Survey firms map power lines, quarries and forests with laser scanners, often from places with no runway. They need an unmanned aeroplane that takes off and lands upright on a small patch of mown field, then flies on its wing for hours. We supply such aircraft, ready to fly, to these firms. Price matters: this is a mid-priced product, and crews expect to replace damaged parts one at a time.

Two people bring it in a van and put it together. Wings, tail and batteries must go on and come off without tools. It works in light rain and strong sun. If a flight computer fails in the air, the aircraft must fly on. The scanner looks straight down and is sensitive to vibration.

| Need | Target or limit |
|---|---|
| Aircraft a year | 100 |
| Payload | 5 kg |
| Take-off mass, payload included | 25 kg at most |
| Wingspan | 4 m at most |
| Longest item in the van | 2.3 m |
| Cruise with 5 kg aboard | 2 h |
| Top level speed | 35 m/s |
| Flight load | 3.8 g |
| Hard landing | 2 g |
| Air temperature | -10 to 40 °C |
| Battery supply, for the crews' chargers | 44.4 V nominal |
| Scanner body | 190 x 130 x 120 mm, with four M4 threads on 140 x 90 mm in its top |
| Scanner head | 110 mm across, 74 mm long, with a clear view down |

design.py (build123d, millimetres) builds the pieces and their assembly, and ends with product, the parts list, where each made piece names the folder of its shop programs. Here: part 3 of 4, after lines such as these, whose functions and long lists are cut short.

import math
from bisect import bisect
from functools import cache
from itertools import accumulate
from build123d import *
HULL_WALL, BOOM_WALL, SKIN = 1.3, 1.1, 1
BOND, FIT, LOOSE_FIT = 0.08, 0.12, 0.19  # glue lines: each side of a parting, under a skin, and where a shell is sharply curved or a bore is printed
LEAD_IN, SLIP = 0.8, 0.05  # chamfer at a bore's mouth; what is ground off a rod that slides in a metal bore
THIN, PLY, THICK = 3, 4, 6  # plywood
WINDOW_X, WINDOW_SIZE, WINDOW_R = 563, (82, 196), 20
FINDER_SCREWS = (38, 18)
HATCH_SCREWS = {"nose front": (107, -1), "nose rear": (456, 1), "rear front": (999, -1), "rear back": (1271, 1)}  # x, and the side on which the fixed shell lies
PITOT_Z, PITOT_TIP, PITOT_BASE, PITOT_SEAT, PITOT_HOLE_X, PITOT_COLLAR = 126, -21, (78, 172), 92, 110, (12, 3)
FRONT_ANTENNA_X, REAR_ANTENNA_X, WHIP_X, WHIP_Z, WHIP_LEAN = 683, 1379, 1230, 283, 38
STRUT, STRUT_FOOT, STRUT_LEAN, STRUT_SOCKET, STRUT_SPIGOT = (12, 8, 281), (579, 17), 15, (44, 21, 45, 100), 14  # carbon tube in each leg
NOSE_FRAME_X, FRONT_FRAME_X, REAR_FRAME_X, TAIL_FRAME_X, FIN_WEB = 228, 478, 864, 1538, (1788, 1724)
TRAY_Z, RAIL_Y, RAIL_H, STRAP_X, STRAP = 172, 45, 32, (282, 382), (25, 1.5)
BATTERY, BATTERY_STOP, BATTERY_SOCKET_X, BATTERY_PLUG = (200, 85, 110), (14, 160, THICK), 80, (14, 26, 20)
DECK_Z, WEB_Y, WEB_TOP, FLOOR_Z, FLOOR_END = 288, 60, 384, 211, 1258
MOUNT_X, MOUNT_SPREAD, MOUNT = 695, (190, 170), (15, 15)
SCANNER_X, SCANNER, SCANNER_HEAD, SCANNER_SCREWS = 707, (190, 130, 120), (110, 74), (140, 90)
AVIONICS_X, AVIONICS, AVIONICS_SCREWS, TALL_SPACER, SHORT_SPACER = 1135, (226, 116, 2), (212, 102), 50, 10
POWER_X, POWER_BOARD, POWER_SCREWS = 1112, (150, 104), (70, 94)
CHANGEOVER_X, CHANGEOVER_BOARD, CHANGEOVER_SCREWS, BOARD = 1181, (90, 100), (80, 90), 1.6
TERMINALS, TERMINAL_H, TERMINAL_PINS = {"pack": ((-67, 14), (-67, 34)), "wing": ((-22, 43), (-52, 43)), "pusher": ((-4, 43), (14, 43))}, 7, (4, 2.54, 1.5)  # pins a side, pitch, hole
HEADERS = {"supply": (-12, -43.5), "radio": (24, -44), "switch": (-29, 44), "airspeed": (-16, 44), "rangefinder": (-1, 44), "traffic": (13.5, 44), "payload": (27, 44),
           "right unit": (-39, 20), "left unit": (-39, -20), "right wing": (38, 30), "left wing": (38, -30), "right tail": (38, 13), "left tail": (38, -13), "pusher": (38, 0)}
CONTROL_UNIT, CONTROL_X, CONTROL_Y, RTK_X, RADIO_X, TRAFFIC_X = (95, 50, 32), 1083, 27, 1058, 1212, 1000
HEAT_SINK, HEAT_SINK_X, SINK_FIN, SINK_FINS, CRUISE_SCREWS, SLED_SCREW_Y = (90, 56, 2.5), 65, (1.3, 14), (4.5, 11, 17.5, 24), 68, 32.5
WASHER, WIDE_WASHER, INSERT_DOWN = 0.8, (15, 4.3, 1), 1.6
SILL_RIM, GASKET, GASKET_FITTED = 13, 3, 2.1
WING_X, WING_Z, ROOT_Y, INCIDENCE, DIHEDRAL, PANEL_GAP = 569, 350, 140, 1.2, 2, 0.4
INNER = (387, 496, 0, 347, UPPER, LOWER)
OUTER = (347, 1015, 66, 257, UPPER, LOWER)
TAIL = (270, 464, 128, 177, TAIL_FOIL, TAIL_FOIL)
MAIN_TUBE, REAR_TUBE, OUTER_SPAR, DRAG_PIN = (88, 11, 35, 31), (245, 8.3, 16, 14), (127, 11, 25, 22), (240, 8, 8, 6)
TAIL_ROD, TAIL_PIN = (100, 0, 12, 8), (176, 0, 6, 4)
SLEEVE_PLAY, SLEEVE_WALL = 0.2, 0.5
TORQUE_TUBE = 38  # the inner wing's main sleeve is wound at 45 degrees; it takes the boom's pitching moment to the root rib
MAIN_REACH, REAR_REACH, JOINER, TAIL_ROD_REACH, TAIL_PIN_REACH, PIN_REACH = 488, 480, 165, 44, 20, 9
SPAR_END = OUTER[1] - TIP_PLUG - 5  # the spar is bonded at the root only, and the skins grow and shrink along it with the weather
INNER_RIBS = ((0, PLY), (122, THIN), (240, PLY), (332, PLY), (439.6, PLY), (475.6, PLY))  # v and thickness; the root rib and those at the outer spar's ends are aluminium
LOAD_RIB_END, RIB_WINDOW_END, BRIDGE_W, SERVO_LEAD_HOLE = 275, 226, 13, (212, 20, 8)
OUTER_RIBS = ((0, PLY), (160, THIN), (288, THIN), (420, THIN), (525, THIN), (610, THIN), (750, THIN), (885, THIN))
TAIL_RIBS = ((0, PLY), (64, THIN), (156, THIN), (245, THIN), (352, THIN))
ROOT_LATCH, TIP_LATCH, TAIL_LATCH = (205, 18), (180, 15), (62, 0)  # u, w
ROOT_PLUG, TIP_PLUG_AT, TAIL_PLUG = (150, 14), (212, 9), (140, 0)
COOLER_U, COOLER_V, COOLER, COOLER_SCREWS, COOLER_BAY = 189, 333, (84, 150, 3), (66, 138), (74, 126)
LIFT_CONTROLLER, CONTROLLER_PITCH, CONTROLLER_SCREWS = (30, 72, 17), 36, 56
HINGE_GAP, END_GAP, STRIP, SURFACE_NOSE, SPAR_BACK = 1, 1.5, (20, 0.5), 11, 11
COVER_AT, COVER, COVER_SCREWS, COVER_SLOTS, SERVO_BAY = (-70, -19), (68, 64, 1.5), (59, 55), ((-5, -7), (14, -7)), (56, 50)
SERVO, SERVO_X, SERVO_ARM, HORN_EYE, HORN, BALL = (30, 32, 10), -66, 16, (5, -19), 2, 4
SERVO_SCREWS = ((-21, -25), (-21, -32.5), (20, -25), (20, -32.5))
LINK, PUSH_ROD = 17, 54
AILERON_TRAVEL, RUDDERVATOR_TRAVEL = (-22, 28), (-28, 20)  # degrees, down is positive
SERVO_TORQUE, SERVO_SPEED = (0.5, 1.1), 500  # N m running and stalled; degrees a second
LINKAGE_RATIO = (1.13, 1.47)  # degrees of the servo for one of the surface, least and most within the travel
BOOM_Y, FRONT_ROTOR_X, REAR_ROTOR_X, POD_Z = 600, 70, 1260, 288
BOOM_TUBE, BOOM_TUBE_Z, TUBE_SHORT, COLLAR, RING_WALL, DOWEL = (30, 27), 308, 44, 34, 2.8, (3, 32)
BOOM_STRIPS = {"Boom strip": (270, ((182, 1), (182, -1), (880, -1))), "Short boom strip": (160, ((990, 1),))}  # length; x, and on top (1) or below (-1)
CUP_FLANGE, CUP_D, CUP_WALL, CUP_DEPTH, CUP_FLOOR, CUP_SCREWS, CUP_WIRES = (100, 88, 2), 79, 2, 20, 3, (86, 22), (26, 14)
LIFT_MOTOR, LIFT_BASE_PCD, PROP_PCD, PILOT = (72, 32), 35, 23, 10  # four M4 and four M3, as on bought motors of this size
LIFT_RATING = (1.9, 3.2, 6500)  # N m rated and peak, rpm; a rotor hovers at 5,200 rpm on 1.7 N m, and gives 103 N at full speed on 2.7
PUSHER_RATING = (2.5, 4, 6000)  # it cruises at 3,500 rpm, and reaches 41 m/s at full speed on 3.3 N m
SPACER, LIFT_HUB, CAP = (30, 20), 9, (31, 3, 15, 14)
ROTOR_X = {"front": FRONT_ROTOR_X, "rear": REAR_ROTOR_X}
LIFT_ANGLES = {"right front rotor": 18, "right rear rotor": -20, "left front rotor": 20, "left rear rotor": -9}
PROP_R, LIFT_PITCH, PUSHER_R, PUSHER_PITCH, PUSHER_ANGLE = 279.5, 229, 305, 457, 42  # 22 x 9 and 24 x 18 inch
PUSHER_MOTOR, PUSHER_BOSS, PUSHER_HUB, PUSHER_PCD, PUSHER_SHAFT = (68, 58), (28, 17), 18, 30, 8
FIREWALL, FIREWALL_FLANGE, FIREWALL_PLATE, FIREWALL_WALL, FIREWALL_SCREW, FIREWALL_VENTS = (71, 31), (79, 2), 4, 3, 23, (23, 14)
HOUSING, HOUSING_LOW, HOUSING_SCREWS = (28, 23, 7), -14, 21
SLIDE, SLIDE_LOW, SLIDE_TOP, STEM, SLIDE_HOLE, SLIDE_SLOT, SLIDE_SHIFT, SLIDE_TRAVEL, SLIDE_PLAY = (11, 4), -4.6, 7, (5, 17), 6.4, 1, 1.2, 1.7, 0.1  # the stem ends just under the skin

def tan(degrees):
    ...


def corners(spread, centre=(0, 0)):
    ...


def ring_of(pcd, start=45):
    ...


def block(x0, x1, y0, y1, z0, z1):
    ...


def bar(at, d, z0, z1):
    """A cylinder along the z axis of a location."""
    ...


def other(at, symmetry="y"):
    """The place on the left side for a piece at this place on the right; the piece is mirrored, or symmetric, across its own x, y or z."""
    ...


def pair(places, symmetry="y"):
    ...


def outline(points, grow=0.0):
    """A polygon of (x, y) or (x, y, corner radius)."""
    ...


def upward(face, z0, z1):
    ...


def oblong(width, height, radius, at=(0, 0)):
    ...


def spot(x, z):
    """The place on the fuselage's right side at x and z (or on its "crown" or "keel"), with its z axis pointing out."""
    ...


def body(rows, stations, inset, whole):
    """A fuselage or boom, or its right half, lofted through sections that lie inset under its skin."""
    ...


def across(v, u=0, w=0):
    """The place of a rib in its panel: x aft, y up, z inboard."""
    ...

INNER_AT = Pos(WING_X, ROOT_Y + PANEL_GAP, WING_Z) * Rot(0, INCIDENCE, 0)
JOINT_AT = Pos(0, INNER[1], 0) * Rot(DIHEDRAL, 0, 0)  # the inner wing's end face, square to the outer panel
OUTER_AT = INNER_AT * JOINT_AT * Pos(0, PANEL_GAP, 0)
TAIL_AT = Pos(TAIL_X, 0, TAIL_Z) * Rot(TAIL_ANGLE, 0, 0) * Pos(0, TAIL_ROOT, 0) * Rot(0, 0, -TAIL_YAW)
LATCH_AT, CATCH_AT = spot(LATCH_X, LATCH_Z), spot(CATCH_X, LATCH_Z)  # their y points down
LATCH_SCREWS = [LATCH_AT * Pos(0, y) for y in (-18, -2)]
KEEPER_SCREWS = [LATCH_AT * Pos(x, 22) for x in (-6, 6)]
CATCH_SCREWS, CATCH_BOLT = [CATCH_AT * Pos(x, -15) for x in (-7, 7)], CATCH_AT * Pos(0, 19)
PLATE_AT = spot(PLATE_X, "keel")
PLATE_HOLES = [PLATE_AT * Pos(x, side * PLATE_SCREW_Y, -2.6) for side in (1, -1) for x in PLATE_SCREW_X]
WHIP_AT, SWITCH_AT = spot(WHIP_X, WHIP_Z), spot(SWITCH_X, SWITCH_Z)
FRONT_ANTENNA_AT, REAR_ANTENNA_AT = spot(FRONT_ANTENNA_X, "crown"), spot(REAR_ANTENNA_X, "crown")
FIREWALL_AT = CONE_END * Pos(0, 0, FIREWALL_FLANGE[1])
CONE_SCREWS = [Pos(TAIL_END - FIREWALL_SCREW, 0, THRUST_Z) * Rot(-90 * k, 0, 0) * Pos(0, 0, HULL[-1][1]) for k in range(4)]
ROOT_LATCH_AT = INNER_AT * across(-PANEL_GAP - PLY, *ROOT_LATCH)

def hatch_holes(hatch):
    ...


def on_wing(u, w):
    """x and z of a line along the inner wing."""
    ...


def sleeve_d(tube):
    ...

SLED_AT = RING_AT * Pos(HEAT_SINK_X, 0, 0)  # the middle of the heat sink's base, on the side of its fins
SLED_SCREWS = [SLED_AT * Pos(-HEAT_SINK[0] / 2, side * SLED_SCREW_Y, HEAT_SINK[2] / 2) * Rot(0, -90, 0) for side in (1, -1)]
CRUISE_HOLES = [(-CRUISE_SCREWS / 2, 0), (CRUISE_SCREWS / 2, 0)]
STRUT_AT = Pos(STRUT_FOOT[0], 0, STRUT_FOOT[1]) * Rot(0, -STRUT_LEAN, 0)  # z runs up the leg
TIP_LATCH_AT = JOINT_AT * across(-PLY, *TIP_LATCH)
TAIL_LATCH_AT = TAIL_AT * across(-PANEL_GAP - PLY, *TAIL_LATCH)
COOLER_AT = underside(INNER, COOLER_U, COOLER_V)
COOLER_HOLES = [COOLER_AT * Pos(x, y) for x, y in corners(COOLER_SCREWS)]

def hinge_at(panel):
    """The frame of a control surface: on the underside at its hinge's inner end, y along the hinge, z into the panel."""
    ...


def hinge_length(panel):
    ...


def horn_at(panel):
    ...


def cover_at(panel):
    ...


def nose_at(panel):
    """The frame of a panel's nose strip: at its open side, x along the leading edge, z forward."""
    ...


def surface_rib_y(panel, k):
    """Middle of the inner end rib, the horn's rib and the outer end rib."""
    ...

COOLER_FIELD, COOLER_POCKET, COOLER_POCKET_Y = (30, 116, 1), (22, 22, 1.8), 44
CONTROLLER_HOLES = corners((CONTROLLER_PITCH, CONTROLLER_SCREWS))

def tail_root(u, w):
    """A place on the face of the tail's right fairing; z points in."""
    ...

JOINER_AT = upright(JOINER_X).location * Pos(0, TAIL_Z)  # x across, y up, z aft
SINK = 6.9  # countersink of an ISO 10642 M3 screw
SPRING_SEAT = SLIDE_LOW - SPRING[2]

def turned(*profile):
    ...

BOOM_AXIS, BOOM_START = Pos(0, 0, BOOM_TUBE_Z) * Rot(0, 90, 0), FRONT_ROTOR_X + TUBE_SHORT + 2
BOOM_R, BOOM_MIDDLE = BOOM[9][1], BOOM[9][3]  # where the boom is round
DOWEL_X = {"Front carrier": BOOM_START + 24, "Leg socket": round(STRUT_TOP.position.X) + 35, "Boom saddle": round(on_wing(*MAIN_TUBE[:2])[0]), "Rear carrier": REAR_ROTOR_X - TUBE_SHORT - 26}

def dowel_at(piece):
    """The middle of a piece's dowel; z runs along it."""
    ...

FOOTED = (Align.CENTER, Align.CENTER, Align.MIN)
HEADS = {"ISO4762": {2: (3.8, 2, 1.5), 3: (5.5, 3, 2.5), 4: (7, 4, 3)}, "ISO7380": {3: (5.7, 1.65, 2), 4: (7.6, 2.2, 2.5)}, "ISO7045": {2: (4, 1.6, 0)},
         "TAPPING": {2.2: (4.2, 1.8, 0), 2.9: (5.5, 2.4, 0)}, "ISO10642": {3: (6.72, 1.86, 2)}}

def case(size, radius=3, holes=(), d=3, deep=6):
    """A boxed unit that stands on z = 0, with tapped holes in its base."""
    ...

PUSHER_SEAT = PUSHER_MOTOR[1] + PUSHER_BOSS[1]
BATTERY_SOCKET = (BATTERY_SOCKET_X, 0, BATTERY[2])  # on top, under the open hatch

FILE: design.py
def make_scanner():
    """The payload; z = 0 is its top, and its mirror head lies over the slot in the belly cover."""
    length, width, high = SCANNER
    axis = Pos(0, 0, -65) * Rot(0, 90, 0)
    head = WINDOW_X - SCANNER_X
    with BuildPart() as part:
        Box(length, width, high, align=(Align.CENTER, Align.CENTER, Align.MAX))
        fillet(part.edges().filter_by(Axis.X), 8)
        add([bar(axis, 60, head, 0), bar(axis, SCANNER_HEAD[0], head - SCANNER_HEAD[1] / 2, head + SCANNER_HEAD[1] / 2)])
        add([bar(Pos(x, y), 4, -9, 0) for x, y in corners(SCANNER_SCREWS)], mode=Mode.SUBTRACT)
    return part.part


def make_isolator():
    with BuildPart() as part:
        Cylinder(MOUNT[0] / 2, MOUNT[1], align=FOOTED)
        Cylinder(2, MOUNT[1] + 10, align=FOOTED)
        Cylinder(2, 6, align=FOOTED, mode=Mode.SUBTRACT)
    return part.part


def make_rangefinder():
    with BuildPart() as part:
        add(case((46, 28, 24), 3, corners(FINDER_SCREWS), 2, 5))
        add([bar(Pos(x, 0), 12, -3.5, 1) for x in (-8, 8)])
    return part.part


def make_pitot():
    base, r, collar = PITOT_BASE[0], PITOT_COLLAR[0] / 2, PITOT_BASE[0] - PITOT_COLLAR[1]
    return turned((0, PITOT_TIP), (1.3, PITOT_TIP), (3, PITOT_TIP + 40), (4.02, base - 10), (4.02, collar), (r, collar), (r, base), (4.02, base), (4.02, PITOT_SEAT), (0, PITOT_SEAT))


def antenna(base, top, height, nose):
    """A stub antenna with its bulkhead thread."""
    with BuildPart() as part:
        add(turned((0, -9), (3, -9), (3, 0), (base / 2, 0), (top / 2, height), (0, height)))
        fillet(part.edges().group_by(Axis.Z)[-1], nose)
    return part.part


def make_rear_antenna():
    with BuildPart() as part:
        add(antenna(18, 18, 64, 2))
        add(upward(oblong(42, 14, 5), 0, 2))
    return part.part


def make_whip():
    """An elbow that stands out from the side, and a rod along y."""
    with BuildPart() as part:
        add(turned((0, -9), (3, -9), (3, 0), (4, 0), (4, 6), (6.5, 6), (6.5, 20), (5.2, 22), (5.2, 41), (0, 41)))
        with BuildSketch(Plane(Pos(0, 0, 41) * Rot(-89, 0, 0) * Pos(0, 0, -8))):
            Circle(6)
        extrude(amount=174, taper=0.4)
    return part.part


def make_switch():
    with BuildPart() as part:
        add([bar(Pos(), 9.5, -12, 0), bar(Pos(), 7, 0, 5), bar(Pos(), 4, 5, 9), block(-3, 3, -0.3, 0.3, -17, -12)])
    return part.part


def make_draw_latch():
    """Base, lever and wire loop; the loop hangs along y."""
    with BuildPart() as part:
        add(upward(oblong(13, 29, 2, (0, -8)), 0, 1))
        add([block(x - 0.5, x + 0.5, -9, 6, 0.5, 6.5) for x in (-5, 5)])
        add(upward(outline(((-5.5, 6), (-5.5, -26, 5), (5.5, -26, 5), (5.5, 6))), 5.5, 6.5))
        add([*(bar(Pos(x, 0, 3.2) * Rot(-90, 0, 0), 1.6, 0, 16.6) for x in (-5.9, 5.9)), bar(Pos(0, 15.82, 3.2) * Rot(0, 90, 0), 1.5, -5.9, 5.9)])
        add([bar(LATCH_AT.inverse() * at, d, z, 8) for at in LATCH_SCREWS for d, z in ((2.4, -1), (5.2, 2))], mode=Mode.SUBTRACT)
    return part.part


def make_keeper():
    with BuildPart() as part:
        add(upward(outline(((-4, 11.5), (4, 11.5), (10, 19, 2), (10, 26, 3), (-10, 26, 3), (-10, 19, 2))), 0, 1))
        add([block(-3, 3, 12, 15.05, 0.5, 5.4), block(-3, 3, 14, 17.5, 4.2, 5.4)])
        add([bar(LATCH_AT.inverse() * at, 2.4, -1, 2) for at in KEEPER_SCREWS], mode=Mode.SUBTRACT)
    return part.part


def make_bail_screw():
    """An M4 screw that is turned by its folding wire ring."""
    with BuildPart() as part:
        add(turned((0, -10), (2, -10), (2, 0), (4.5, 0), (4.5, 4), (3.5, 5), (0, 5)))
        with Locations((0, 6, 3)):
            Torus(7.5, 0.8)
    return part.part


def make_push_rod():
    return turned((0, -PUSH_ROD), (1.2, -PUSH_ROD), (1.5, 0.3 - PUSH_ROD), (1.5, 0), (0, 0))


def cable_bush(hole, depth):
    """Its flange lies on z = 0."""
    r = hole / 2
    return turned((r - 1, -depth), (r + 0.04, -depth), (r + 0.04, 0), (r + 2, 0), (r + 2, 1.2), (r - 1, 1.2))


def make_dowel():
    r, length = DOWEL[0] / 2, DOWEL[1]
    return turned((0, 0), (r - 0.3, 0), (r, 0.3), (r, length - 0.3), (r - 0.3, length), (0, length))


def insert(d, length):
    """A brass heat-set insert; its mouth is at z = 0."""
    return turned((d / 2, -length), (d / 2 + 0.5, -length), (d / 2 + 0.5, 0), (d / 2, 0))


def sleeve_for(tube, length, closed=False, d=None):
    return d or round(sleeve_d(tube), 1), round(tube[2] + SLEEVE_PLAY, 1), length, closed


LIFT_CONTROLLER_HOLES = [(0, -CONTROLLER_SCREWS / 2), (0, CONTROLLER_SCREWS / 2)]
TUBES = {  # diameter, bore, length, closed end
    "Main tube": (*MAIN_TUBE[2:], 2 * (ROOT_Y + MAIN_REACH)), "Rear tube": (*REAR_TUBE[2:], 2 * (ROOT_Y + REAR_REACH)),
    "Outer spar": (*OUTER_SPAR[2:], JOINER + SPAR_END), "Drag pin": (*DRAG_PIN[2:], PIN_REACH + sum(OUTER_RIBS[1])),
    "Tail rod": (TAIL_ROD[2] - SLIP, TAIL_ROD[3], TAIL_ROD_REACH + sum(TAIL_RIBS[3])), "Tail pin": (TAIL_PIN[2] - SLIP, TAIL_PIN[3], TAIL_PIN_REACH + sum(TAIL_RIBS[1]) + 1),
    "Boom tube": (*BOOM_TUBE, REAR_ROTOR_X - FRONT_ROTOR_X - 2 * (TUBE_SHORT + 2)),
    "Leg strut": STRUT,
    "Centre main sleeve": sleeve_for(MAIN_TUBE, 2 * ROOT_Y), "Centre rear sleeve": sleeve_for(REAR_TUBE, 2 * ROOT_Y), "Main sleeve": sleeve_for(MAIN_TUBE, MAIN_REACH + 2, True, TORQUE_TUBE),
    "Rear sleeve": sleeve_for(REAR_TUBE, REAR_REACH + 2, True), "Joiner sleeve": sleeve_for(OUTER_SPAR, JOINER + 3, True)}
TUBE_WORDS = {"Main sleeve": ", wound at 45 degrees", "Tail rod": ", ground", "Tail pin": ", ground", "Boom tube": ", cross-drilled to order"}
SCREWS = {"Latch screw": ("ISO10642", 3, 10), "Cup screw": ("ISO7380", 3, 6), "Board screw": ("ISO7380", 3, 6), "Controller screw": ("ISO7380", 3, 6), "Floor screw": ("ISO7380", 3, 8),
          "Hatch screw": ("ISO7380", 4, 8), "Motor screw": ("ISO4762", 4, 8), "Pusher screw": ("ISO4762", 4, 10), "Scanner screw": ("ISO4762", 4, 10), "Payload screw": ("ISO4762", 4, 8),
          "Sled screw": ("ISO7380", 4, 8), "Firewall screw": ("ISO7380", 3, 8), "Propeller screw": ("ISO4762", 3, 40), "Servo screw": ("ISO7045", 2, 8), "Finder screw": ("ISO7045", 2, 8), "Link screw": ("ISO4762", 2, 8),
          "Cover screw": ("TAPPING", 2.2, 9.5), "Latch fixing": ("TAPPING", 2.2, 9.5), "Plate screw": ("TAPPING", 2.9, 9.5), "Cooler screw": ("TAPPING", 2.9, 13)}


def made(material, finish, *names, **words):
    return {name: {"folder": name.lower().replace(" ", "_"), "material": material, "finish": finish, **words} for name in names}


def unit(what, finish, material, grams, **words):
    return {"bought": what, "finish": finish, "material": material, "grams": grams, **words}


def bought_tube(name, d, hole, length, closed=False):
    fibre, finish, density = ("glass", "#b9c4a0 plastic", 1.8) if "sleeve" in name and d != TORQUE_TUBE else ("carbon", "black plastic", 1.55)
    return unit(f"{fibre} fibre tube {d} x {hole} x {length}{TUBE_WORDS.get(name, '')}", finish, f"{fibre} fibre", round(math.pi / 4 * (d * d - hole * hole) * length * density / 1000, 1))


# ================================================================ where every copy stands, what it is joined to, and the order of assembly
UP, DOWN, AFT, FORE, OUTBOARD, INBOARD = Vector(0, 0, 1), Vector(0, 0, -1), Vector(1, 0, 0), Vector(-1, 0, 0), Vector(0, 1, 0), Vector(0, -1, 0)
HERE, FLIP, ALONG_Y = Location(), Rot(180, 0, 0), Rot(-90, 0, 0)
SIDES = {1: "right", -1: "left"}
PLACES, BODIES = {}, {"frame": []}
JOINS, JOINTS, LOOPS, STOPS, SPRINGS, DRIVES, CABLES = [], [], [], [], [], [], []


def way(at, x, y, z):
    """A move given in a place's own axes."""
    return (at * Pos(x, y, z)).position - at.position


def listed(vector, side=1):
    return [round(vector.X, 4), round(vector.Y * side, 4), round(vector.Z, 4)]


def join(first, second, how="glue"):
    JOINS.extend([a, b, how] for a in first for b in second)


class Group:
    """A sub-assembly. Places and moves are given for the right side; a group on the left side mirrors them."""

    def __init__(self, name, side=0):
        self.side, self.steps = side or 1, []
        self.name = f"{SIDES[side]} {name}" if side else name

    def named(self, name):
        return f"{SIDES[self.side]} {name}"

    def new(self, piece, places, symmetry="y", body="frame"):
        """Copies of a piece. In its name, {} stands for the side."""
        piece = piece.format(SIDES[self.side].title())
        known = PLACES.setdefault(piece, [])
        first = len(known)
        known += [at if self.side > 0 else other(at, symmetry) for at in (places if isinstance(places, list) else [places])]
        names = [f"{piece}-{k + 1}" for k in range(first, len(known))]
        if body != "frame":
            BODIES.setdefault(body, []).extend(names)
        return names

    def step(self, names, *moves, **words):
        """The moves lead from the copies' place outward."""
        if len(moves) == 1:
            words |= {"from": listed(moves[0].normalized(), self.side), "travel": round(moves[0].length)}
        elif moves:
            words["path"] = [listed(move, self.side) for move in moves]
        self.steps.append({"put": list(names), **words})
        return names

    def put(self, piece, places, *moves, symmetry="y", body="frame", glued=(), **words):
        names = self.step(self.new(piece, places, symmetry, body), *moves, **words)
        join(names, glued)
        return names

    def drive(self, piece, places, *moves, lift=40, body="frame"):
        """Screws, nuts, washers and inserts come in along their own axes; those that are parallel share a step."""
        places = places if isinstance(places, list) else [places]
        names, ways = self.new(piece, places, body=body), [tuple(listed(way(at, 0, 0, lift))) for at in places]
        for axis in dict.fromkeys(ways):
            self.step([name for name, own in zip(names, ways) if own == axis], Vector(axis), *moves)
        return names

    def add(self, group, *moves, **words):
        self.steps.append({"group": group.name, "steps": group.steps})
        self.step(["@" + group.name], *moves, **words)

    def hinge(self, name, at, axis, on="frame", kind="hinge", **words):
        """A joint for the body of the same name; its sense is the same on both sides."""
        turn = -1 if kind == "hinge" and self.side < 0 else 1
        JOINTS.append({"name": name, "type": kind, "on": on, "moves": name, "at": listed(at.position, self.side), "axis": listed(way(at, *axis) * turn, self.side), **words})


def fit_latch(g, name, at, *moves):
    """Slide and spring go into their housing, which is screwed behind a rib. Returns how the incoming pin pushes the slide aside."""
    latch, name, middle = Group(name, g.side), g.named(name), SLIDE_PLAY + SLIDE[1] / 2
    housing = latch.put("Latch housing", at, symmetry="x")
    slide = latch.put("Latch slide", at * Pos(0, 0, SLIDE_PLAY), way(at, 0, 0, -20), symmetry="x", body=name)
    spring = latch.put("Latch spring", at * Pos(0, SPRING_SEAT, middle) * ALONG_Y, way(at, 0, 0, -20))
    g.add(latch, *moves)
    g.drive("Latch screw", [at * Pos(x, 0, (SINK - HEADS["ISO10642"][3][0]) / 2 - PLY) * FLIP for x in (-HOUSING_SCREWS / 2, HOUSING_SCREWS / 2)])
    g.hinge(name, at * Pos(0, 0, middle), (0, 1, 0), kind="slide", range=[-SLIDE_TRAVEL, 0])
    STOPS.extend({"joint": name, "at": end, "between": slide + housing} for end in (-SLIDE_TRAVEL, 0))
    SPRINGS.append({"copy": spring[0], **{end: [body, listed((at * Pos(0, y, middle)).position, g.side)] for end, body, y in (("from", "frame", SPRING_SEAT), ("to", name, SLIDE_LOW))}})
    return {slide[0]: listed(way(at, 0, -SLIDE_SHIFT, 0), g.side)}


def root_rib(side, name, frame, latch, plug, plug_at):
    """A panel's first rib with its latch pin and plug."""
    g = Group(name.lower(), side)
    rib = g.put(name, frame * across(PLY / 2), symmetry="z")
    g.drive("Latch pin", frame * across(0, *latch))  # its stud is also bedded in epoxy
    g.drive("Washer", frame * across(PLY, *latch) * FLIP)
    g.drive("Lock nut", frame * across(PLY + WASHER, *latch) * FLIP)
    g.put(plug, frame * across(0, *plug_at) * Rot(0, 180, 0), way(frame, 0, 40, 0), symmetry="x", glued=rib)
    return g, rib


def ribs_of(g, name, frame, rows):
    names = [g.new(f"{name} {k}", frame * across(v + thickness / 2), "z")[0] for k, (v, thickness) in enumerate(rows) if k]
    return g.step(names, way(frame, 0, 0, 80))

def fuselage_side(side):
    """Half of the fuselage with its root rib, latch, socket and latch pad."""
    g = Group("fuselage half", side)
    shell = g.put("{} fuselage", HERE)
    rib = g.put("{} fuselage rib", INNER_AT * across(-PANEL_GAP - PLY / 2), INBOARD * 160, glued=shell)
    aside = fit_latch(g, "wing latch", ROOT_LATCH_AT, way(ROOT_LATCH_AT, 0, -4, 0), INBOARD * 160)
    g.put("Power socket", INNER_AT * across(-PANEL_GAP, *ROOT_PLUG), INBOARD * 160, symmetry="x", glued=rib)
    g.put("{} latch pad", HERE, INBOARD * 160, glued=shell)
    g.put("Whip", WHIP_AT * Rot(0, 0, -WHIP_LEAN), way(WHIP_AT, 0, 0, 40), symmetry="x")
    g.drive("Antenna nut", WHIP_AT * Pos(0, 0, -HULL_WALL - 0.25) * FLIP, lift=120)
    if side > 0:
        g.put("Arming switch", SWITCH_AT * Pos(0, 0, -HULL_WALL - 0.15), way(SWITCH_AT, 0, 0, -130))
        g.drive("Switch nut", SWITCH_AT)
    return g, shell, rib, aside


POWER_Z, AVIONICS_Z = FLOOR_Z + PLY + SHORT_SPACER, FLOOR_Z + PLY + TALL_SPACER
DECK_TOP = AVIONICS_Z + AVIONICS[2]
UNIT_TOP = DECK_TOP + GASKET + CONTROL_UNIT[2]
AIRSPEED_AT = Pos(NOSE_FRAME_X, 0, 190) * Rot(0, -90, 0)


def at_height(points, z, turn=HERE):
    return [Pos(x, y, z) * turn for x, y in points]


def skeleton():
    """Frames and decks, bonded in a jig. Returns those that meet the shell, and the spar webs."""
    g = Group("skeleton")
    front = g.put("Front frame", HERE)
    deck = g.put("Centre deck", HERE, AFT * 60, glued=front)
    webs = g.put("Spar web", pair([Pos(0, WEB_Y, 0) * Rot(90, 0, 0)], "z"), UP * 130, glued=front + deck)
    mounts = corners(MOUNT_SPREAD, (MOUNT_X, 0))
    g.drive("Isolator", at_height(mounts, DECK_Z - MOUNT[1]), lift=-200)
    g.drive("Washer", at_height(mounts, DECK_Z + PLY), lift=130)
    g.drive("Lock nut", at_height(mounts, DECK_Z + PLY + WASHER), lift=130)
    rear = g.put("Rear frame", HERE, AFT * 60, glued=deck + webs)
    rails = g.put("Battery rail", pair([Pos(0, RAIL_Y, 0) * Rot(90, 0, 0)], "z"), FORE * 60, glued=front)
    tray = g.put("Battery tray", HERE, FORE * 260, glued=rails + front)
    g.put("Battery stop", Pos(NOSE_FRAME_X + PLY + BATTERY[0] + 1 + BATTERY_STOP[0] / 2, 0, TRAY_Z + 2), UP * 40, glued=tray)
    nose = g.put("Nose frame", HERE, FORE * 60, glued=rails)
    g.put("Airspeed sensor", AIRSPEED_AT, FORE * 60, glued=nose)  # on adhesive tape
    floor = g.put("Floor", HERE, AFT * 60, glued=rear)
    short, tall = corners(POWER_SCREWS, (POWER_X, 0)), corners(AVIONICS_SCREWS, (AVIONICS_X, 0))
    g.put("Short spacer", at_height(short, FLOOR_Z + PLY), UP * 200)
    g.put("Tall spacer", at_height(tall, FLOOR_Z + PLY), UP * 200)
    g.drive("Floor screw", at_height(short + tall, FLOOR_Z, FLIP), lift=120)
    return g, front + deck + rear + nose + floor, webs, floor


def tail_cone():
    g = Group("tail cone")
    saddle_group = Group("tail saddle")
    saddle, asides = saddle_group.put("Tail saddle", HERE), {}
    saddle_group.put("Tail joiner", JOINER_AT, DOWN * 110, glued=saddle)
    for side in SIDES:
        half = Group("saddle", side)
        out = (way(TAIL_LATCH_AT, 0, 0, 22), DOWN * 70)
        asides[side] = fit_latch(half, "tail latch", TAIL_LATCH_AT, *out)
        half.put("Signal socket", tail_root(*TAIL_PLUG), *out, symmetry="x", glued=saddle)
        half.put("Tail bush", tail_root(*TAIL_PIN[:2]), way(TAIL_AT, 0, 40, 0), glued=saddle)
        saddle_group.steps += half.steps
    shells = g.put("Right cone", HERE)
    frame = g.put("Tail frame", HERE, INBOARD * 140)
    shelf_group = Group("cruise shelf")
    shelf = shelf_group.put("Cruise shelf", HERE)
    join(shelf, shelf_group.drive("Hatch insert", SLED_SCREWS), "press")  # set in hot
    g.add(shelf_group, INBOARD * 160)
    doubler = g.put("Firewall doubler", HERE, INBOARD * 100)
    web = g.put("Fin web", HERE, INBOARD * 100)
    g.add(saddle_group, INBOARD * 140)
    skid = g.put("Skid", HERE, INBOARD * 40)
    rails = g.put("Fin front rail", HERE, INBOARD * 40) + g.put("Fin rear rail", HERE, INBOARD * 40)
    shells += g.put("Left cone", HERE, INBOARD * 160, glued=shells)
    join(shells, frame + shelf + doubler + web + saddle + skid + rails)
    g.drive("Rear antenna", REAR_ANTENNA_AT)
    g.drive("Antenna nut", REAR_ANTENNA_AT * Pos(0, 0, -HULL_WALL - 0.2) * FLIP, FORE * 150, lift=12)
    return g, shells, asides


def rotor(g, name, by, at, rated, peak, rpm):
    JOINTS.append({"name": name, "type": "hinge", "on": "frame", "moves": name, "at": listed(at.position, g.side), "axis": listed(way(at, 0, 0, 1), g.side)})
    DRIVES.append({"joint": name, "by": by, "rated": rated, "peak": peak, "speed": 6 * rpm})


def cruise_drive():
    g = Group("cruise drive")
    join(g.put("Firewall", FIREWALL_AT), g.drive("Lead bush", FIREWALL_AT * Pos(FIREWALL_VENTS[0], 0, -FIREWALL_PLATE) * FLIP), "press")
    motor = g.step(g.new("Pusher stator", FIREWALL_AT) + g.new("Pusher rotor", FIREWALL_AT, body="pusher"), AFT * 40)
    g.drive("Pusher screw", [FIREWALL_AT * Pos(x, y, -FIREWALL_PLATE) * FLIP for x, y in ring_of(PUSHER_PCD)])
    rotor(g, "pusher", motor, FIREWALL_AT * Pos(0, 0, PUSHER_SEAT), *PUSHER_RATING)
    return g


def cruise_sled():
    g = Group("cruise controller")
    g.put("Heat sink", SLED_AT)
    g.put("Cruise controller", SLED_AT * Pos(0, 0, HEAT_SINK[2]), way(SLED_AT, 0, 0, 40))
    g.drive("Controller screw", [SLED_AT * Pos(x, y) * FLIP for x, y in CRUISE_HOLES])
    return g


def avionics():
    g = Group("avionics")
    deck = g.put("Avionics deck", Pos(AVIONICS_X, 0, AVIONICS_Z))
    posts = corners(CHANGEOVER_SCREWS, (CHANGEOVER_X, 0))
    g.put("Short spacer", at_height(posts, DECK_TOP), UP * 40)
    g.drive("Board screw", at_height(posts, AVIONICS_Z, FLIP))
    g.put("Changeover board", Pos(CHANGEOVER_X, 0, DECK_TOP + SHORT_SPACER), UP * 40)
    g.drive("Board screw", at_height(posts, DECK_TOP + SHORT_SPACER + BOARD))
    for y in (CONTROL_Y, -CONTROL_Y):
        pad = g.put("Damping pad", Pos(CONTROL_X, y, DECK_TOP), UP * 40, glued=deck)
        control = g.put("Control unit", Pos(CONTROL_X, y, DECK_TOP + GASKET), UP * 40, glued=pad)
        g.put("RTK receiver", Pos(RTK_X, y, UNIT_TOP), UP * 40, glued=control)  # this and the control unit sit on adhesive tape
    return g


def boom(side):
    g, there = Group("boom", side), Pos(0, BOOM_Y, 0)
    tube = g.put("Boom tube", there * BOOM_AXIS * Pos(0, 0, BOOM_START))
    saddle = g.put("Boom saddle", there, AFT * 620, glued=tube)
    socket = g.put("Leg socket", there, FORE * 480, glued=tube)
    inside = g.put("Front carrier", there, FORE * 70, glued=tube) + g.put("Rear carrier", there, AFT * 70, glued=tube)
    dowels = g.put("Dowel", [there * dowel_at(piece) * Pos(0, 0, -DOWEL[1] / 2) for piece in DOWEL_X], OUTBOARD * 60, glued=tube)
    for dowel, piece in zip(dowels, inside[:1] + socket + saddle + inside[1:]):
        join([dowel], [piece])
    for carrier, x in zip(inside, (FRONT_ROTOR_X, REAR_ROTOR_X)):
        join([carrier], g.drive("Cup insert", at_height(corners(CUP_SCREWS, (x, BOOM_Y)), POD_Z + BOND, FLIP)), "press")  # set in hot
    strut = g.put("Leg strut", there * STRUT_AT, way(STRUT_AT, 0, 0, -60), glued=socket)
    inside += socket + saddle + g.put("Foot", there, way(STRUT_AT, 0, 0, -60), glued=strut)
    shells = g.put("{} boom shell", there, OUTBOARD * 110, glued=inside)
    for end in ("front", "rear"):
        inside += g.put(f"Leg {end} rail", there, INBOARD * 60, glued=shells)
    for name, (_, places) in BOOM_STRIPS.items():
        inside += g.put(name, [there * Pos(x, 0, BOOM_MIDDLE) * (HERE if up > 0 else FLIP) for x, up in places], INBOARD * 60, glued=shells)
    shells += g.put(f"{SIDES[-side].title()} boom shell", there, INBOARD * 110, glued=inside + shells)
    return g, saddle, shells


def lift_at(x):
    """The mounting face of a lift motor on the right side; z points down."""
    return Pos(x, BOOM_Y, POD_Z + CUP_DEPTH) * FLIP


def lead_hole(x):
    """The phase leads pass the hole of a motor cup that lies farthest from the wing."""
    return x + math.copysign(CUP_WIRES[0], x - WING_X)


def inner_wing(side):
    g, up = Group("inner wing", side), way(INNER_AT, 0, 0, 80)
    lower = g.put("{} inner lower skin", INNER_AT)
    cooler = INNER_AT * COOLER_AT
    g.put("Cooler frame", cooler * Pos(0, 0, SKIN + BOND), up, glued=lower)
    nose = g.put("{} inner nose strip", INNER_AT * nose_at(INNER), up, glued=lower)
    ribs = ribs_of(g, "Inner rib", INNER_AT, INNER_RIBS)
    join(ribs[2:3], g.drive("Rib bush", INNER_AT * across(INNER_RIBS[3][0], *SERVO_LEAD_HOLE[:2])), "press")
    root_group, root = root_rib(side, "Inner root rib", INNER_AT, ROOT_LATCH, "Power plug", ROOT_PLUG)
    g.add(root_group, up)
    end_group, end_at = Group("joint rib", side), INNER_AT * JOINT_AT
    end = end_group.put("{} joint rib", end_at * across(-PLY / 2))
    aside = fit_latch(end_group, "panel latch", INNER_AT * TIP_LATCH_AT, way(end_at, 0, -40, 0))
    end_group.put("Signal socket", end_at * across(0, *TIP_PLUG_AT), way(end_at, 0, -40, 0), symmetry="x", glued=end)
    g.add(end_group, up)
    boom_group, saddle, boom_shells = boom(side)
    g.add(boom_group, DOWN * 120)
    join(saddle, ribs[3:])
    join(boom_shells, lower)
    g.put("Main sleeve", INNER_AT * across(MAIN_REACH + 2, *MAIN_TUBE[:2]), INBOARD * 500, glued=root + ribs + saddle)
    g.put("Rear sleeve", INNER_AT * across(REAR_REACH + 2, *REAR_TUBE[:2]), INBOARD * 500, glued=root + ribs + saddle)
    g.put("Joiner sleeve", end_at * across(-JOINER - 3, *OUTER_SPAR[:2]) * FLIP, way(end_at, 0, 180, 0), glued=end + ribs[2:])
    upper = g.put("{} inner upper skin", INNER_AT, up, glued=lower + nose)
    join(lower + upper, root + ribs + end)
    plate = Group("lift controllers", side)
    plate.put("Cooling plate", cooler * FLIP, symmetry="x")
    plate.put("Lift controller", [cooler * Pos(x, 0) for x in (-CONTROLLER_PITCH / 2, CONTROLLER_PITCH / 2)], way(cooler, 0, 0, 40))
    plate.drive("Controller screw", [cooler * Pos(x, y, COOLER_FIELD[2] - COOLER[2]) * FLIP for x, y in CONTROLLER_HOLES])
    g.add(plate, way(cooler, 0, 0, -60))
    g.drive("Cooler screw", [INNER_AT * at * Pos(0, 0, -COOLER[2]) * FLIP for at in COOLER_HOLES])
    for end_name, x in ROTOR_X.items():
        drive, at, name = Group(f"{end_name} lift drive", side), lift_at(x), g.named(f"{end_name} rotor")
        cup = drive.put("Motor cup", Pos(x, BOOM_Y, POD_Z))
        join(cup, drive.drive("Lead bush", Pos(lead_hole(x), BOOM_Y, POD_Z + CUP_DEPTH + CUP_FLOOR)), "press")
        motor = drive.step(drive.new("Lift stator", at) + drive.new("Lift rotor", at * Rot(0, 0, -side * LIFT_ANGLES[name]), body=name), DOWN * 50)
        drive.drive("Motor screw", [at * Pos(i, j, -CUP_FLOOR) * FLIP for i, j in ring_of(LIFT_BASE_PCD)])
        rotor(g, name, motor, at * Pos(0, 0, LIFT_MOTOR[1] + SPACER[1]), *LIFT_RATING)
        g.add(drive, DOWN * 60)
        g.drive("Cup screw", at_height(corners(CUP_SCREWS, (x, BOOM_Y)), POD_Z - CUP_FLANGE[2], FLIP))
    return g, aside


def fit_surface(g, panel, frame, name, lower, travel):
    """A control surface on its hinge strip, its spar and its servo's frame, before the upper skin goes on."""
    hinge, body, up = frame * hinge_at(panel), g.named(name.lower()), way(frame, 0, 0, 80)
    hinge_spar = g.put(f"{name} spar", hinge * Plane((-SPAR_BACK - THIN / 2, 0, 0), x_dir=(0, 1, 0), z_dir=(1, 0, 0)).location, up, symmetry="z", glued=lower)
    g.put("Servo frame", frame * cover_at(panel) * Pos(0, 0, SKIN + BOND), up, glued=lower)
    s = Group(name.lower(), g.side)
    under = s.put(f"{name} underside", hinge * Pos(0, 0, SKIN / 2), symmetry="z", body=body)
    ribs = s.step([s.new(f"{name} rib {k + 1}", hinge * across(surface_rib_y(panel, k)), "z", body)[0] for k in range(3)], way(hinge, 0, 0, 40))
    top = s.put("{} " + name.lower() + " top", hinge, way(hinge, 0, 0, 40), body=body, glued=under)
    join(under + top, ribs)
    s.put("Horn", frame * horn_at(panel) * across(-HORN / 2), way(hinge, 0, 0, -40), symmetry="z", body=body, glued=under + ribs[1:2])
    g.add(s, way(hinge, 120, 0, 0))
    strip = g.put(f"{name} hinge", hinge * Pos(0, hinge_length(panel) / 2, SKIN + STRIP[1] / 2), way(hinge, 0, 0, 80), glued=lower + under)
    g.hinge(body, frame * horn_at(panel) * Pos(0, 0, SKIN + STRIP[1] / 2), (0, 1, 0), range=list(travel), flexes=strip[0])
    return hinge_spar


def fit_servo(g, panel, frame, name):
    """The servo on its cover, and the outside rod from its arm to the horn."""
    horn, cover, surface = frame * horn_at(panel), frame * cover_at(panel), g.named(name.lower())
    arm, rod, axis, out = f"{surface} servo", f"{surface} rod", horn * Pos(SERVO_X, 0, SERVO[2] / 2), way(horn, 0, 0, -50)
    s = Group(f"{name.lower()} servo", g.side)
    s.put("Servo cover", cover * Pos(0, 0, -COVER[2] / 2), symmetry="z")
    servo = s.step(s.new("Servo case", axis, "z") + s.new("Servo output", axis, "x", arm), -out)
    s.drive("Servo screw", [horn * Pos(SERVO_X + x, y, -COVER[2]) * FLIP for x, y in SERVO_SCREWS])
    g.add(s, out)
    g.drive("Cover screw", [cover * Pos(x, y, -COVER[2]) * FLIP for x, y in corners(COVER_SCREWS)])
    (x0, z0), (x1, z1) = (SERVO_X, SERVO[2] / 2 - SERVO_ARM), HORN_EYE
    length = math.hypot(x1 - x0, z1 - z0)
    first = horn * Plane((x0, BALL / 2, z0), x_dir=(x1 - x0, 0, z1 - z0), z_dir=(0, 1, 0)).location
    second = first * Pos(length, 0) * Rot(0, 0, 180)
    link = Group(f"{name.lower()} rod", g.side)
    link.put("Push rod", first * Pos((length + PUSH_ROD) / 2, 0) * Rot(0, 90, 0), body=rod)
    for at, body in ((first, arm), (second, surface)):
        link.put("Rod nut", at * Pos(LINK, 0) * Rot(0, 90, 0), way(at, -30, 0, 0), body=rod)
        link.step(link.new("Link eye", at, body=rod) + link.new("Link ball", at, body=body), way(at, -30, 0, 0))
    g.add(link, out)
    for at, body in ((first, arm), (second, surface)):
        g.drive("Link screw", at * Pos(0, 0, BALL / 2), out, lift=10, body=body)
    g.drive("Link nut", second * Pos(0, 0, -BALL / 2 - HORN) * FLIP, out, lift=6, body=surface)
    g.hinge(arm, axis, (0, 1, 0), range=[-45, 45])
    g.hinge(rod, first, (0, 0, 1), on=arm, range=[-60, 60])  # both ends are ball links that work in one plane
    LOOPS.append({"between": [rod, surface], "at": listed(second.position, g.side), "axis": listed(way(second, 0, 0, 1), g.side)})
    least, most = LINKAGE_RATIO
    DRIVES.append({"joint": surface, "by": servo, "rated": round(SERVO_TORQUE[0] * least, 2), "peak": round(SERVO_TORQUE[1] * least, 2), "speed": round(SERVO_SPEED / most)})


def outer_wing(side):
    g, up = Group("outer wing", side), way(OUTER_AT, 0, 0, 80)
    lower = g.put("{} outer lower skin", OUTER_AT)
    nose = g.put("{} outer nose strip", OUTER_AT * nose_at(OUTER), up, glued=lower)
    ribs = ribs_of(g, "Outer rib", OUTER_AT, OUTER_RIBS)
    root_group, root = root_rib(side, "Outer root rib", OUTER_AT, TIP_LATCH, "Signal plug", TIP_PLUG_AT)
    g.add(root_group, up)
    g.put("Outer spar", OUTER_AT * across(SPAR_END, *OUTER_SPAR[:2]), way(OUTER_AT, 0, -1040, 0), glued=root)
    g.put("Drag pin", OUTER_AT * across(sum(OUTER_RIBS[1]), *DRAG_PIN[:2]), way(OUTER_AT, 0, -190, 0), glued=root + ribs[:1])
    hinge_spar = fit_surface(g, OUTER, OUTER_AT, "Aileron", lower, AILERON_TRAVEL)
    upper = g.put("{} outer upper skin", OUTER_AT, up, glued=lower + nose + hinge_spar)
    join(lower + upper, root + ribs)
    g.put("{} winglet", OUTER_AT * Pos(0, OUTER[1] + BOND, 0), way(OUTER_AT, 0, 60, 0), glued=lower + upper)
    fit_servo(g, OUTER, OUTER_AT, "Aileron")
    return g


def tail_panel(side):
    g, up = Group("tail", side), way(TAIL_AT, 0, 0, 80)
    lower = g.put("{} tail lower skin", TAIL_AT)
    nose = g.put("Tail nose strip", TAIL_AT * nose_at(TAIL), up, glued=lower)
    ribs = ribs_of(g, "Tail rib", TAIL_AT, TAIL_RIBS)
    root_group, root = root_rib(side, "Tail root rib", TAIL_AT, TAIL_LATCH, "Signal plug", TAIL_PLUG)
    g.add(root_group, up)
    g.put("Tail rod", TAIL_AT * across(sum(TAIL_RIBS[3]), *TAIL_ROD[:2]), way(TAIL_AT, 0, -280, 0), glued=root + ribs[:3])
    g.put("Tail pin", TAIL_AT * across(sum(TAIL_RIBS[1]) + 1, *TAIL_PIN[:2]), way(TAIL_AT, 0, -100, 0), glued=root + ribs[:1])
    hinge_spar = fit_surface(g, TAIL, TAIL_AT, "Ruddervator", lower, RUDDERVATOR_TRAVEL)
    upper = g.put("{} tail upper skin", TAIL_AT, up, glued=lower + nose + hinge_spar)
    join(lower + upper, root + ribs)
    g.put("Tail tip", TAIL_AT * Pos(0, TAIL[1] + BOND, 0), way(TAIL_AT, 0, 40, 0), symmetry="z", glued=lower + upper)
    fit_servo(g, TAIL, TAIL_AT, "Ruddervator")
    return g


def spanwise(tube, reach):
    """The place of a tube that runs through the fuselage and reaches so far each side."""
    x, z = on_wing(*tube[:2])
    return Pos(x, -reach, z) * ALONG_Y


def aircraft():
    g, asides = Group("aircraft"), {}
    halves = {side: fuselage_side(side) for side in SIDES}
    shells, root_ribs = halves[1][1] + halves[-1][1], halves[1][2] + halves[-1][2]
    g.steps += halves[1][0].steps
    frame_group, inside, webs, floor = skeleton()
    g.add(frame_group, INBOARD * 290)
    sills = {name: g.put(f"{name} sill", HERE, INBOARD * 280) for name in ("Nose", "Rear")}
    ring = g.put("Joint ring", HERE, INBOARD * 240)
    inside += sills["Nose"] + sills["Rear"] + ring + g.put("Belly frame", HERE, INBOARD * 200)
    blocks = {name: g.put(f"{name.capitalize()} block", HERE, INBOARD * 240, glued=sills[name.split()[0].title()]) for name in HATCH_SCREWS}
    g.add(halves[-1][0], INBOARD * 200)
    join(shells[:1], shells[1:])
    join(shells, inside + sum(blocks.values(), []))
    for name, (x, _) in HATCH_SCREWS.items():
        join(blocks[name], g.drive("Hatch insert", spot(x, "crown") * Pos(0, 0, -INSERT_DOWN)), "press")  # set in hot
    g.put("Centre main sleeve", spanwise(MAIN_TUBE, ROOT_Y), INBOARD * 300, glued=webs + root_ribs)
    g.put("Centre rear sleeve", spanwise(REAR_TUBE, ROOT_Y), INBOARD * 300, glued=webs + root_ribs)
    g.drive("Front antenna", FRONT_ANTENNA_AT)
    g.drive("Antenna nut", FRONT_ANTENNA_AT * Pos(0, 0, -HULL_WALL - 0.2) * FLIP, lift=320)
    cone_group, cone, tail_asides = tail_cone()
    g.add(cone_group, AFT * 120)
    join(cone, ring)
    g.add(cruise_drive(), AFT * 60)
    g.drive("Firewall screw", CONE_SCREWS)
    g.put("Pitot", Pos(0, 0, PITOT_Z) * Rot(0, 90, 0), FORE * 130, glued=g.put("Pitot base", HERE, DOWN * 60, glued=shells))
    finder = Group("rangefinder")
    finder.put("Belly plate", HERE)
    finder.put("Rangefinder", PLATE_AT * Pos(0, 0, -3) * FLIP, way(PLATE_AT, 0, 0, -40))
    finder.drive("Finder screw", [PLATE_AT * Pos(x, y, 1) for x, y in corners(FINDER_SCREWS)])
    g.add(finder, way(PLATE_AT, 0, 0, 60))
    g.drive("Plate screw", [at * Pos(0, 0, 1) for at in PLATE_HOLES])
    # the avionics bay
    g.put("Radio", Pos(RADIO_X, 0, FLOOR_Z + PLY), UP * 220, glued=floor)  # this and the next sit on hook-and-loop tape
    g.put("Traffic receiver", Pos(TRAFFIC_X, 0, FLOOR_Z + PLY), UP * 60, AFT * 80, UP * 160, glued=floor)
    g.put("Power board", Pos(POWER_X, 0, POWER_Z), UP * 220)
    g.drive("Board screw", at_height(corners(POWER_SCREWS, (POWER_X, 0)), POWER_Z + 2), lift=220)
    g.add(avionics(), UP * 200)
    g.drive("Board screw", at_height(corners(AVIONICS_SCREWS, (AVIONICS_X, 0)), DECK_TOP), lift=200)
    out = way(SLED_AT, -190, 0, 0)  # the cruise controller slides in over the avionics
    g.add(cruise_sled(), out, UP * 150)
    g.drive("Wide washer", SLED_SCREWS, UP * 150, lift=out.length)
    g.drive("Sled screw", [at * Pos(0, 0, WIDE_WASHER[2]) for at in SLED_SCREWS], UP * 150, lift=out.length)
    # wings and tail slide home until they latch
    g.put("Main tube", spanwise(MAIN_TUBE, ROOT_Y + MAIN_REACH), INBOARD * 800)
    g.put("Rear tube", spanwise(REAR_TUBE, ROOT_Y + REAR_REACH), INBOARD * 800)
    for side in SIDES:
        half = Group("side", side)
        inner, aside = inner_wing(side)
        half.add(inner, OUTBOARD * 520, aside=halves[side][3])
        half.add(outer_wing(side), way(OUTER_AT, 0, 200, 0), aside=aside)
        half.add(tail_panel(side), way(TAIL_AT, 0, 70, 0), aside=tail_asides[side])
        g.steps += half.steps
    # payload and belly cover
    payload, under = Group("payload"), DECK_Z - MOUNT[1] - 3
    payload.put("Scanner", Pos(SCANNER_X, 0, under))
    payload.put("Payload plate", Pos(MOUNT_X, 0, under), UP * 40)
    payload.drive("Scanner screw", at_height(corners(SCANNER_SCREWS, (SCANNER_X, 0)), under + 3))
    g.add(payload, DOWN * 300)
    g.drive("Payload screw", at_height(corners(MOUNT_SPREAD, (MOUNT_X, 0)), under, FLIP), lift=280)
    belly = Group("belly cover")
    cover = belly.put("Belly cover", HERE)
    belly.put("Window well", HERE, DOWN * 80, glued=cover)
    for side in SIDES:
        half, pad = Group("cover", side), Group("keeper pad", side)
        join(pad.put("{} keeper pad", HERE, glued=cover), pad.drive("Hatch insert", CATCH_BOLT * Pos(0, 0, -INSERT_DOWN)), "press")  # set in hot
        half.add(pad, INBOARD * 30, UP * 50)
        half.put("Keeper", LATCH_AT, OUTBOARD * 30, symmetry="x")
        half.drive("Latch fixing", [at * Pos(0, 0, 1) for at in KEEPER_SCREWS])
        belly.steps += half.steps
    g.add(belly, DOWN * 260)
    for side in SIDES:
        half = Group("locks", side)
        half.put("Draw latch", LATCH_AT, way(LATCH_AT, 0, 3, 0), OUTBOARD * 40, symmetry="x")
        half.put("Safety plate", CATCH_AT, OUTBOARD * 40, symmetry="x")
        half.drive("Latch fixing", [at * Pos(0, 0, 1) for at in LATCH_SCREWS] + [at * Pos(0, 0, 2) for at in CATCH_SCREWS])
        half.step(half.new("Bail screw", CATCH_BOLT * Pos(0, 0, 2), "x"), way(CATCH_BOLT, 0, 0, 40))
        g.steps += half.steps
    # batteries and hatches
    packs = pair([Pos(NOSE_FRAME_X + PLY + BATTERY[0] / 2, BATTERY[1] / 2 + 0.25, TRAY_Z + 2)])
    batteries = g.put("Battery", packs, UP * 260)
    join(g.put("Battery strap", [Pos(x, 0, TRAY_Z) for x in STRAP_X], in_place="threaded"), batteries, "tie")  # hook and loop
    plugs = g.put("Battery plug", [at * Pos(*BATTERY_SOCKET) for at in packs], UP * 160)
    for plug, battery in zip(plugs, batteries):
        join([plug], [battery], "press")  # held by the friction of its contacts
    for name in sills:
        g.put(f"{name} gasket", HERE, UP * 150, glued=sills[name])
        lid = Group(f"{name.lower()} hatch")
        frame = lid.put(f"{name} hatch frame", HERE)
        formers = [lid.put(f"{end.capitalize()} former", HERE, UP * 40, glued=frame)[0] for end in HATCH_SCREWS if end.startswith(name.lower())]
        lid.put(f"{name} hatch", HERE, UP * 90, glued=frame + formers)
        g.add(lid, UP * 150)
        g.drive("Bail screw" if name == "Nose" else "Hatch screw", [at * Rot(0, 0, -90) for at, _ in hatch_holes(name.lower())])  # the batteries' hatch opens without a tool
    # the propellers come last; diagonal ones turn the same way
    for side in SIDES:
        for (end_name, x), hand in zip(ROTOR_X.items(), (-side, side)):
            name = f"{SIDES[side]} {end_name} rotor"
            at = Pos(x, side * BOOM_Y, POD_Z + CUP_DEPTH - LIFT_MOTOR[1]) * Rot(0, 0, LIFT_ANGLES[name]) * FLIP
            g.put("Propeller spacer", at, DOWN * 40, body=name)
            g.put(f"{SIDES[hand].title()}-hand propeller", at * Pos(0, 0, SPACER[1]), DOWN * 40, body=name)
            g.put("Propeller cap", at * Pos(0, 0, SPACER[1] + LIFT_HUB), DOWN * 40, body=name)
            g.drive("Propeller screw", [at * Pos(i, j, SPACER[1] + LIFT_HUB + CAP[1]) for i, j in ring_of(PROP_PCD)], lift=60, body=name)
    hub = FIREWALL_AT * Pos(0, 0, PUSHER_SEAT) * Rot(0, 0, -PUSHER_ANGLE)
    g.put("Pusher propeller", hub, AFT * 60, body="pusher")
    g.drive("Pusher washer", hub * Pos(0, 0, PUSHER_HUB), body="pusher")
    g.drive("Pusher nut", hub * Pos(0, 0, PUSHER_HUB + 1.6), body="pusher")
    return g.steps


def copies(name, piece):
    return [at * piece for at in PLACES[name]]


# ================================================================ harness
RED, BLACK, SIGNAL, COAX, HOSE = "#b3231b rubber", "black rubber", "#8a8a8a rubber", "#a8764a rubber", "white rubber"

SERVO_SLACK = {OUTER: ((212, 40, 9), (185, 435, 9), (225, 472, 7), (179, 510, 8)), TAIL: ((140, 19, 0), (167, 31, 0), (114, 47, 0), (142, 60, 0))}  # a bow that lets the servo come out on its cover


def cable(d, finish, points, side=1):
    """Straight runs between corners that are bent to three diameters and a half."""
    points = [Vector(p) for p in points]
    runs = [b - a for a, b in zip(points, points[1:])]
    through = [(points[0], runs[0])]
    for corner, a, b in zip(points[1:], runs, runs[1:]):
        reach = min(max(3.5 * d * tan(a.get_angle(b) / 2), 2 * d), 0.48 * a.length, 0.48 * b.length)
        through += [(corner - a.normalized() * reach, a), (corner + b.normalized() * reach, b)]
    CABLES.append({"d": d, "finish": finish, "through": [["frame", listed(p, side), listed(run.normalized(), side)] for p, run in [*through, (points[-1], runs[-1])]]})


def cores(d, finishes, points, side=1, ends=None):
    """Cores side by side; they keep their order round each corner, and each may go on to an end of its own."""
    points = [Vector(p) for p in points]
    runs = [(b - a).normalized() for a, b in zip(points, points[1:])]
    beside = runs[0].cross(UP if abs(runs[0].Z) < 0.9 else AFT).normalized()
    offsets = [beside]
    for a, b in zip(runs, runs[1:]):
        offsets.append(beside - a * (beside.dot(a + b) / a.dot(a + b)))
        beside = offsets[-1] - b * offsets[-1].dot(b)
    for k, finish in enumerate(finishes):
        cable(d, finish, [p + out * 1.1 * d * (k - (len(finishes) - 1) / 2) for p, out in zip(points, [*offsets, beside])] + (ends[k] if ends else []), side)


def twin(d, points, side=1):
    cores(d, (RED, BLACK), points, side)


def lead(points, side=1):
    """Supply, return and signals."""
    cores(1.3, (RED, BLACK, SIGNAL), points, side)


def within(frame, *points):
    return [(frame * Pos(*p)).position for p in points]


def from_header(name, z):
    """Out of a plug on the changeover board, up to a height."""
    x, y = HEADERS[name]
    return [(CHANGEOVER_X + x, y, DECK_TOP + SHORT_SPACER + BOARD + 2), (CHANGEOVER_X + x, y, z)]


def to_header(name, y, z):
    """From beside the changeover board into one of its plugs."""
    return [(CHANGEOVER_X + HEADERS[name][0], y, z), *from_header(name, z)[::-1]]


def down_to(x, y, z, top=UNIT_TOP):
    """From a height down into a control unit, or into something else with that top."""
    return [(x, y, z), (x, y, top)]


LUG_Z = POWER_Z + 2 + TERMINAL_H


def to_terminal(name, pole, dx, dy):
    """From a point beside it onto the plus (0) or minus (1) terminal of a pair on the power board."""
    x, y = TERMINALS[name][pole]
    return [(POWER_X + x + dx, y + dy, LUG_Z), (POWER_X + x, y, LUG_Z)]
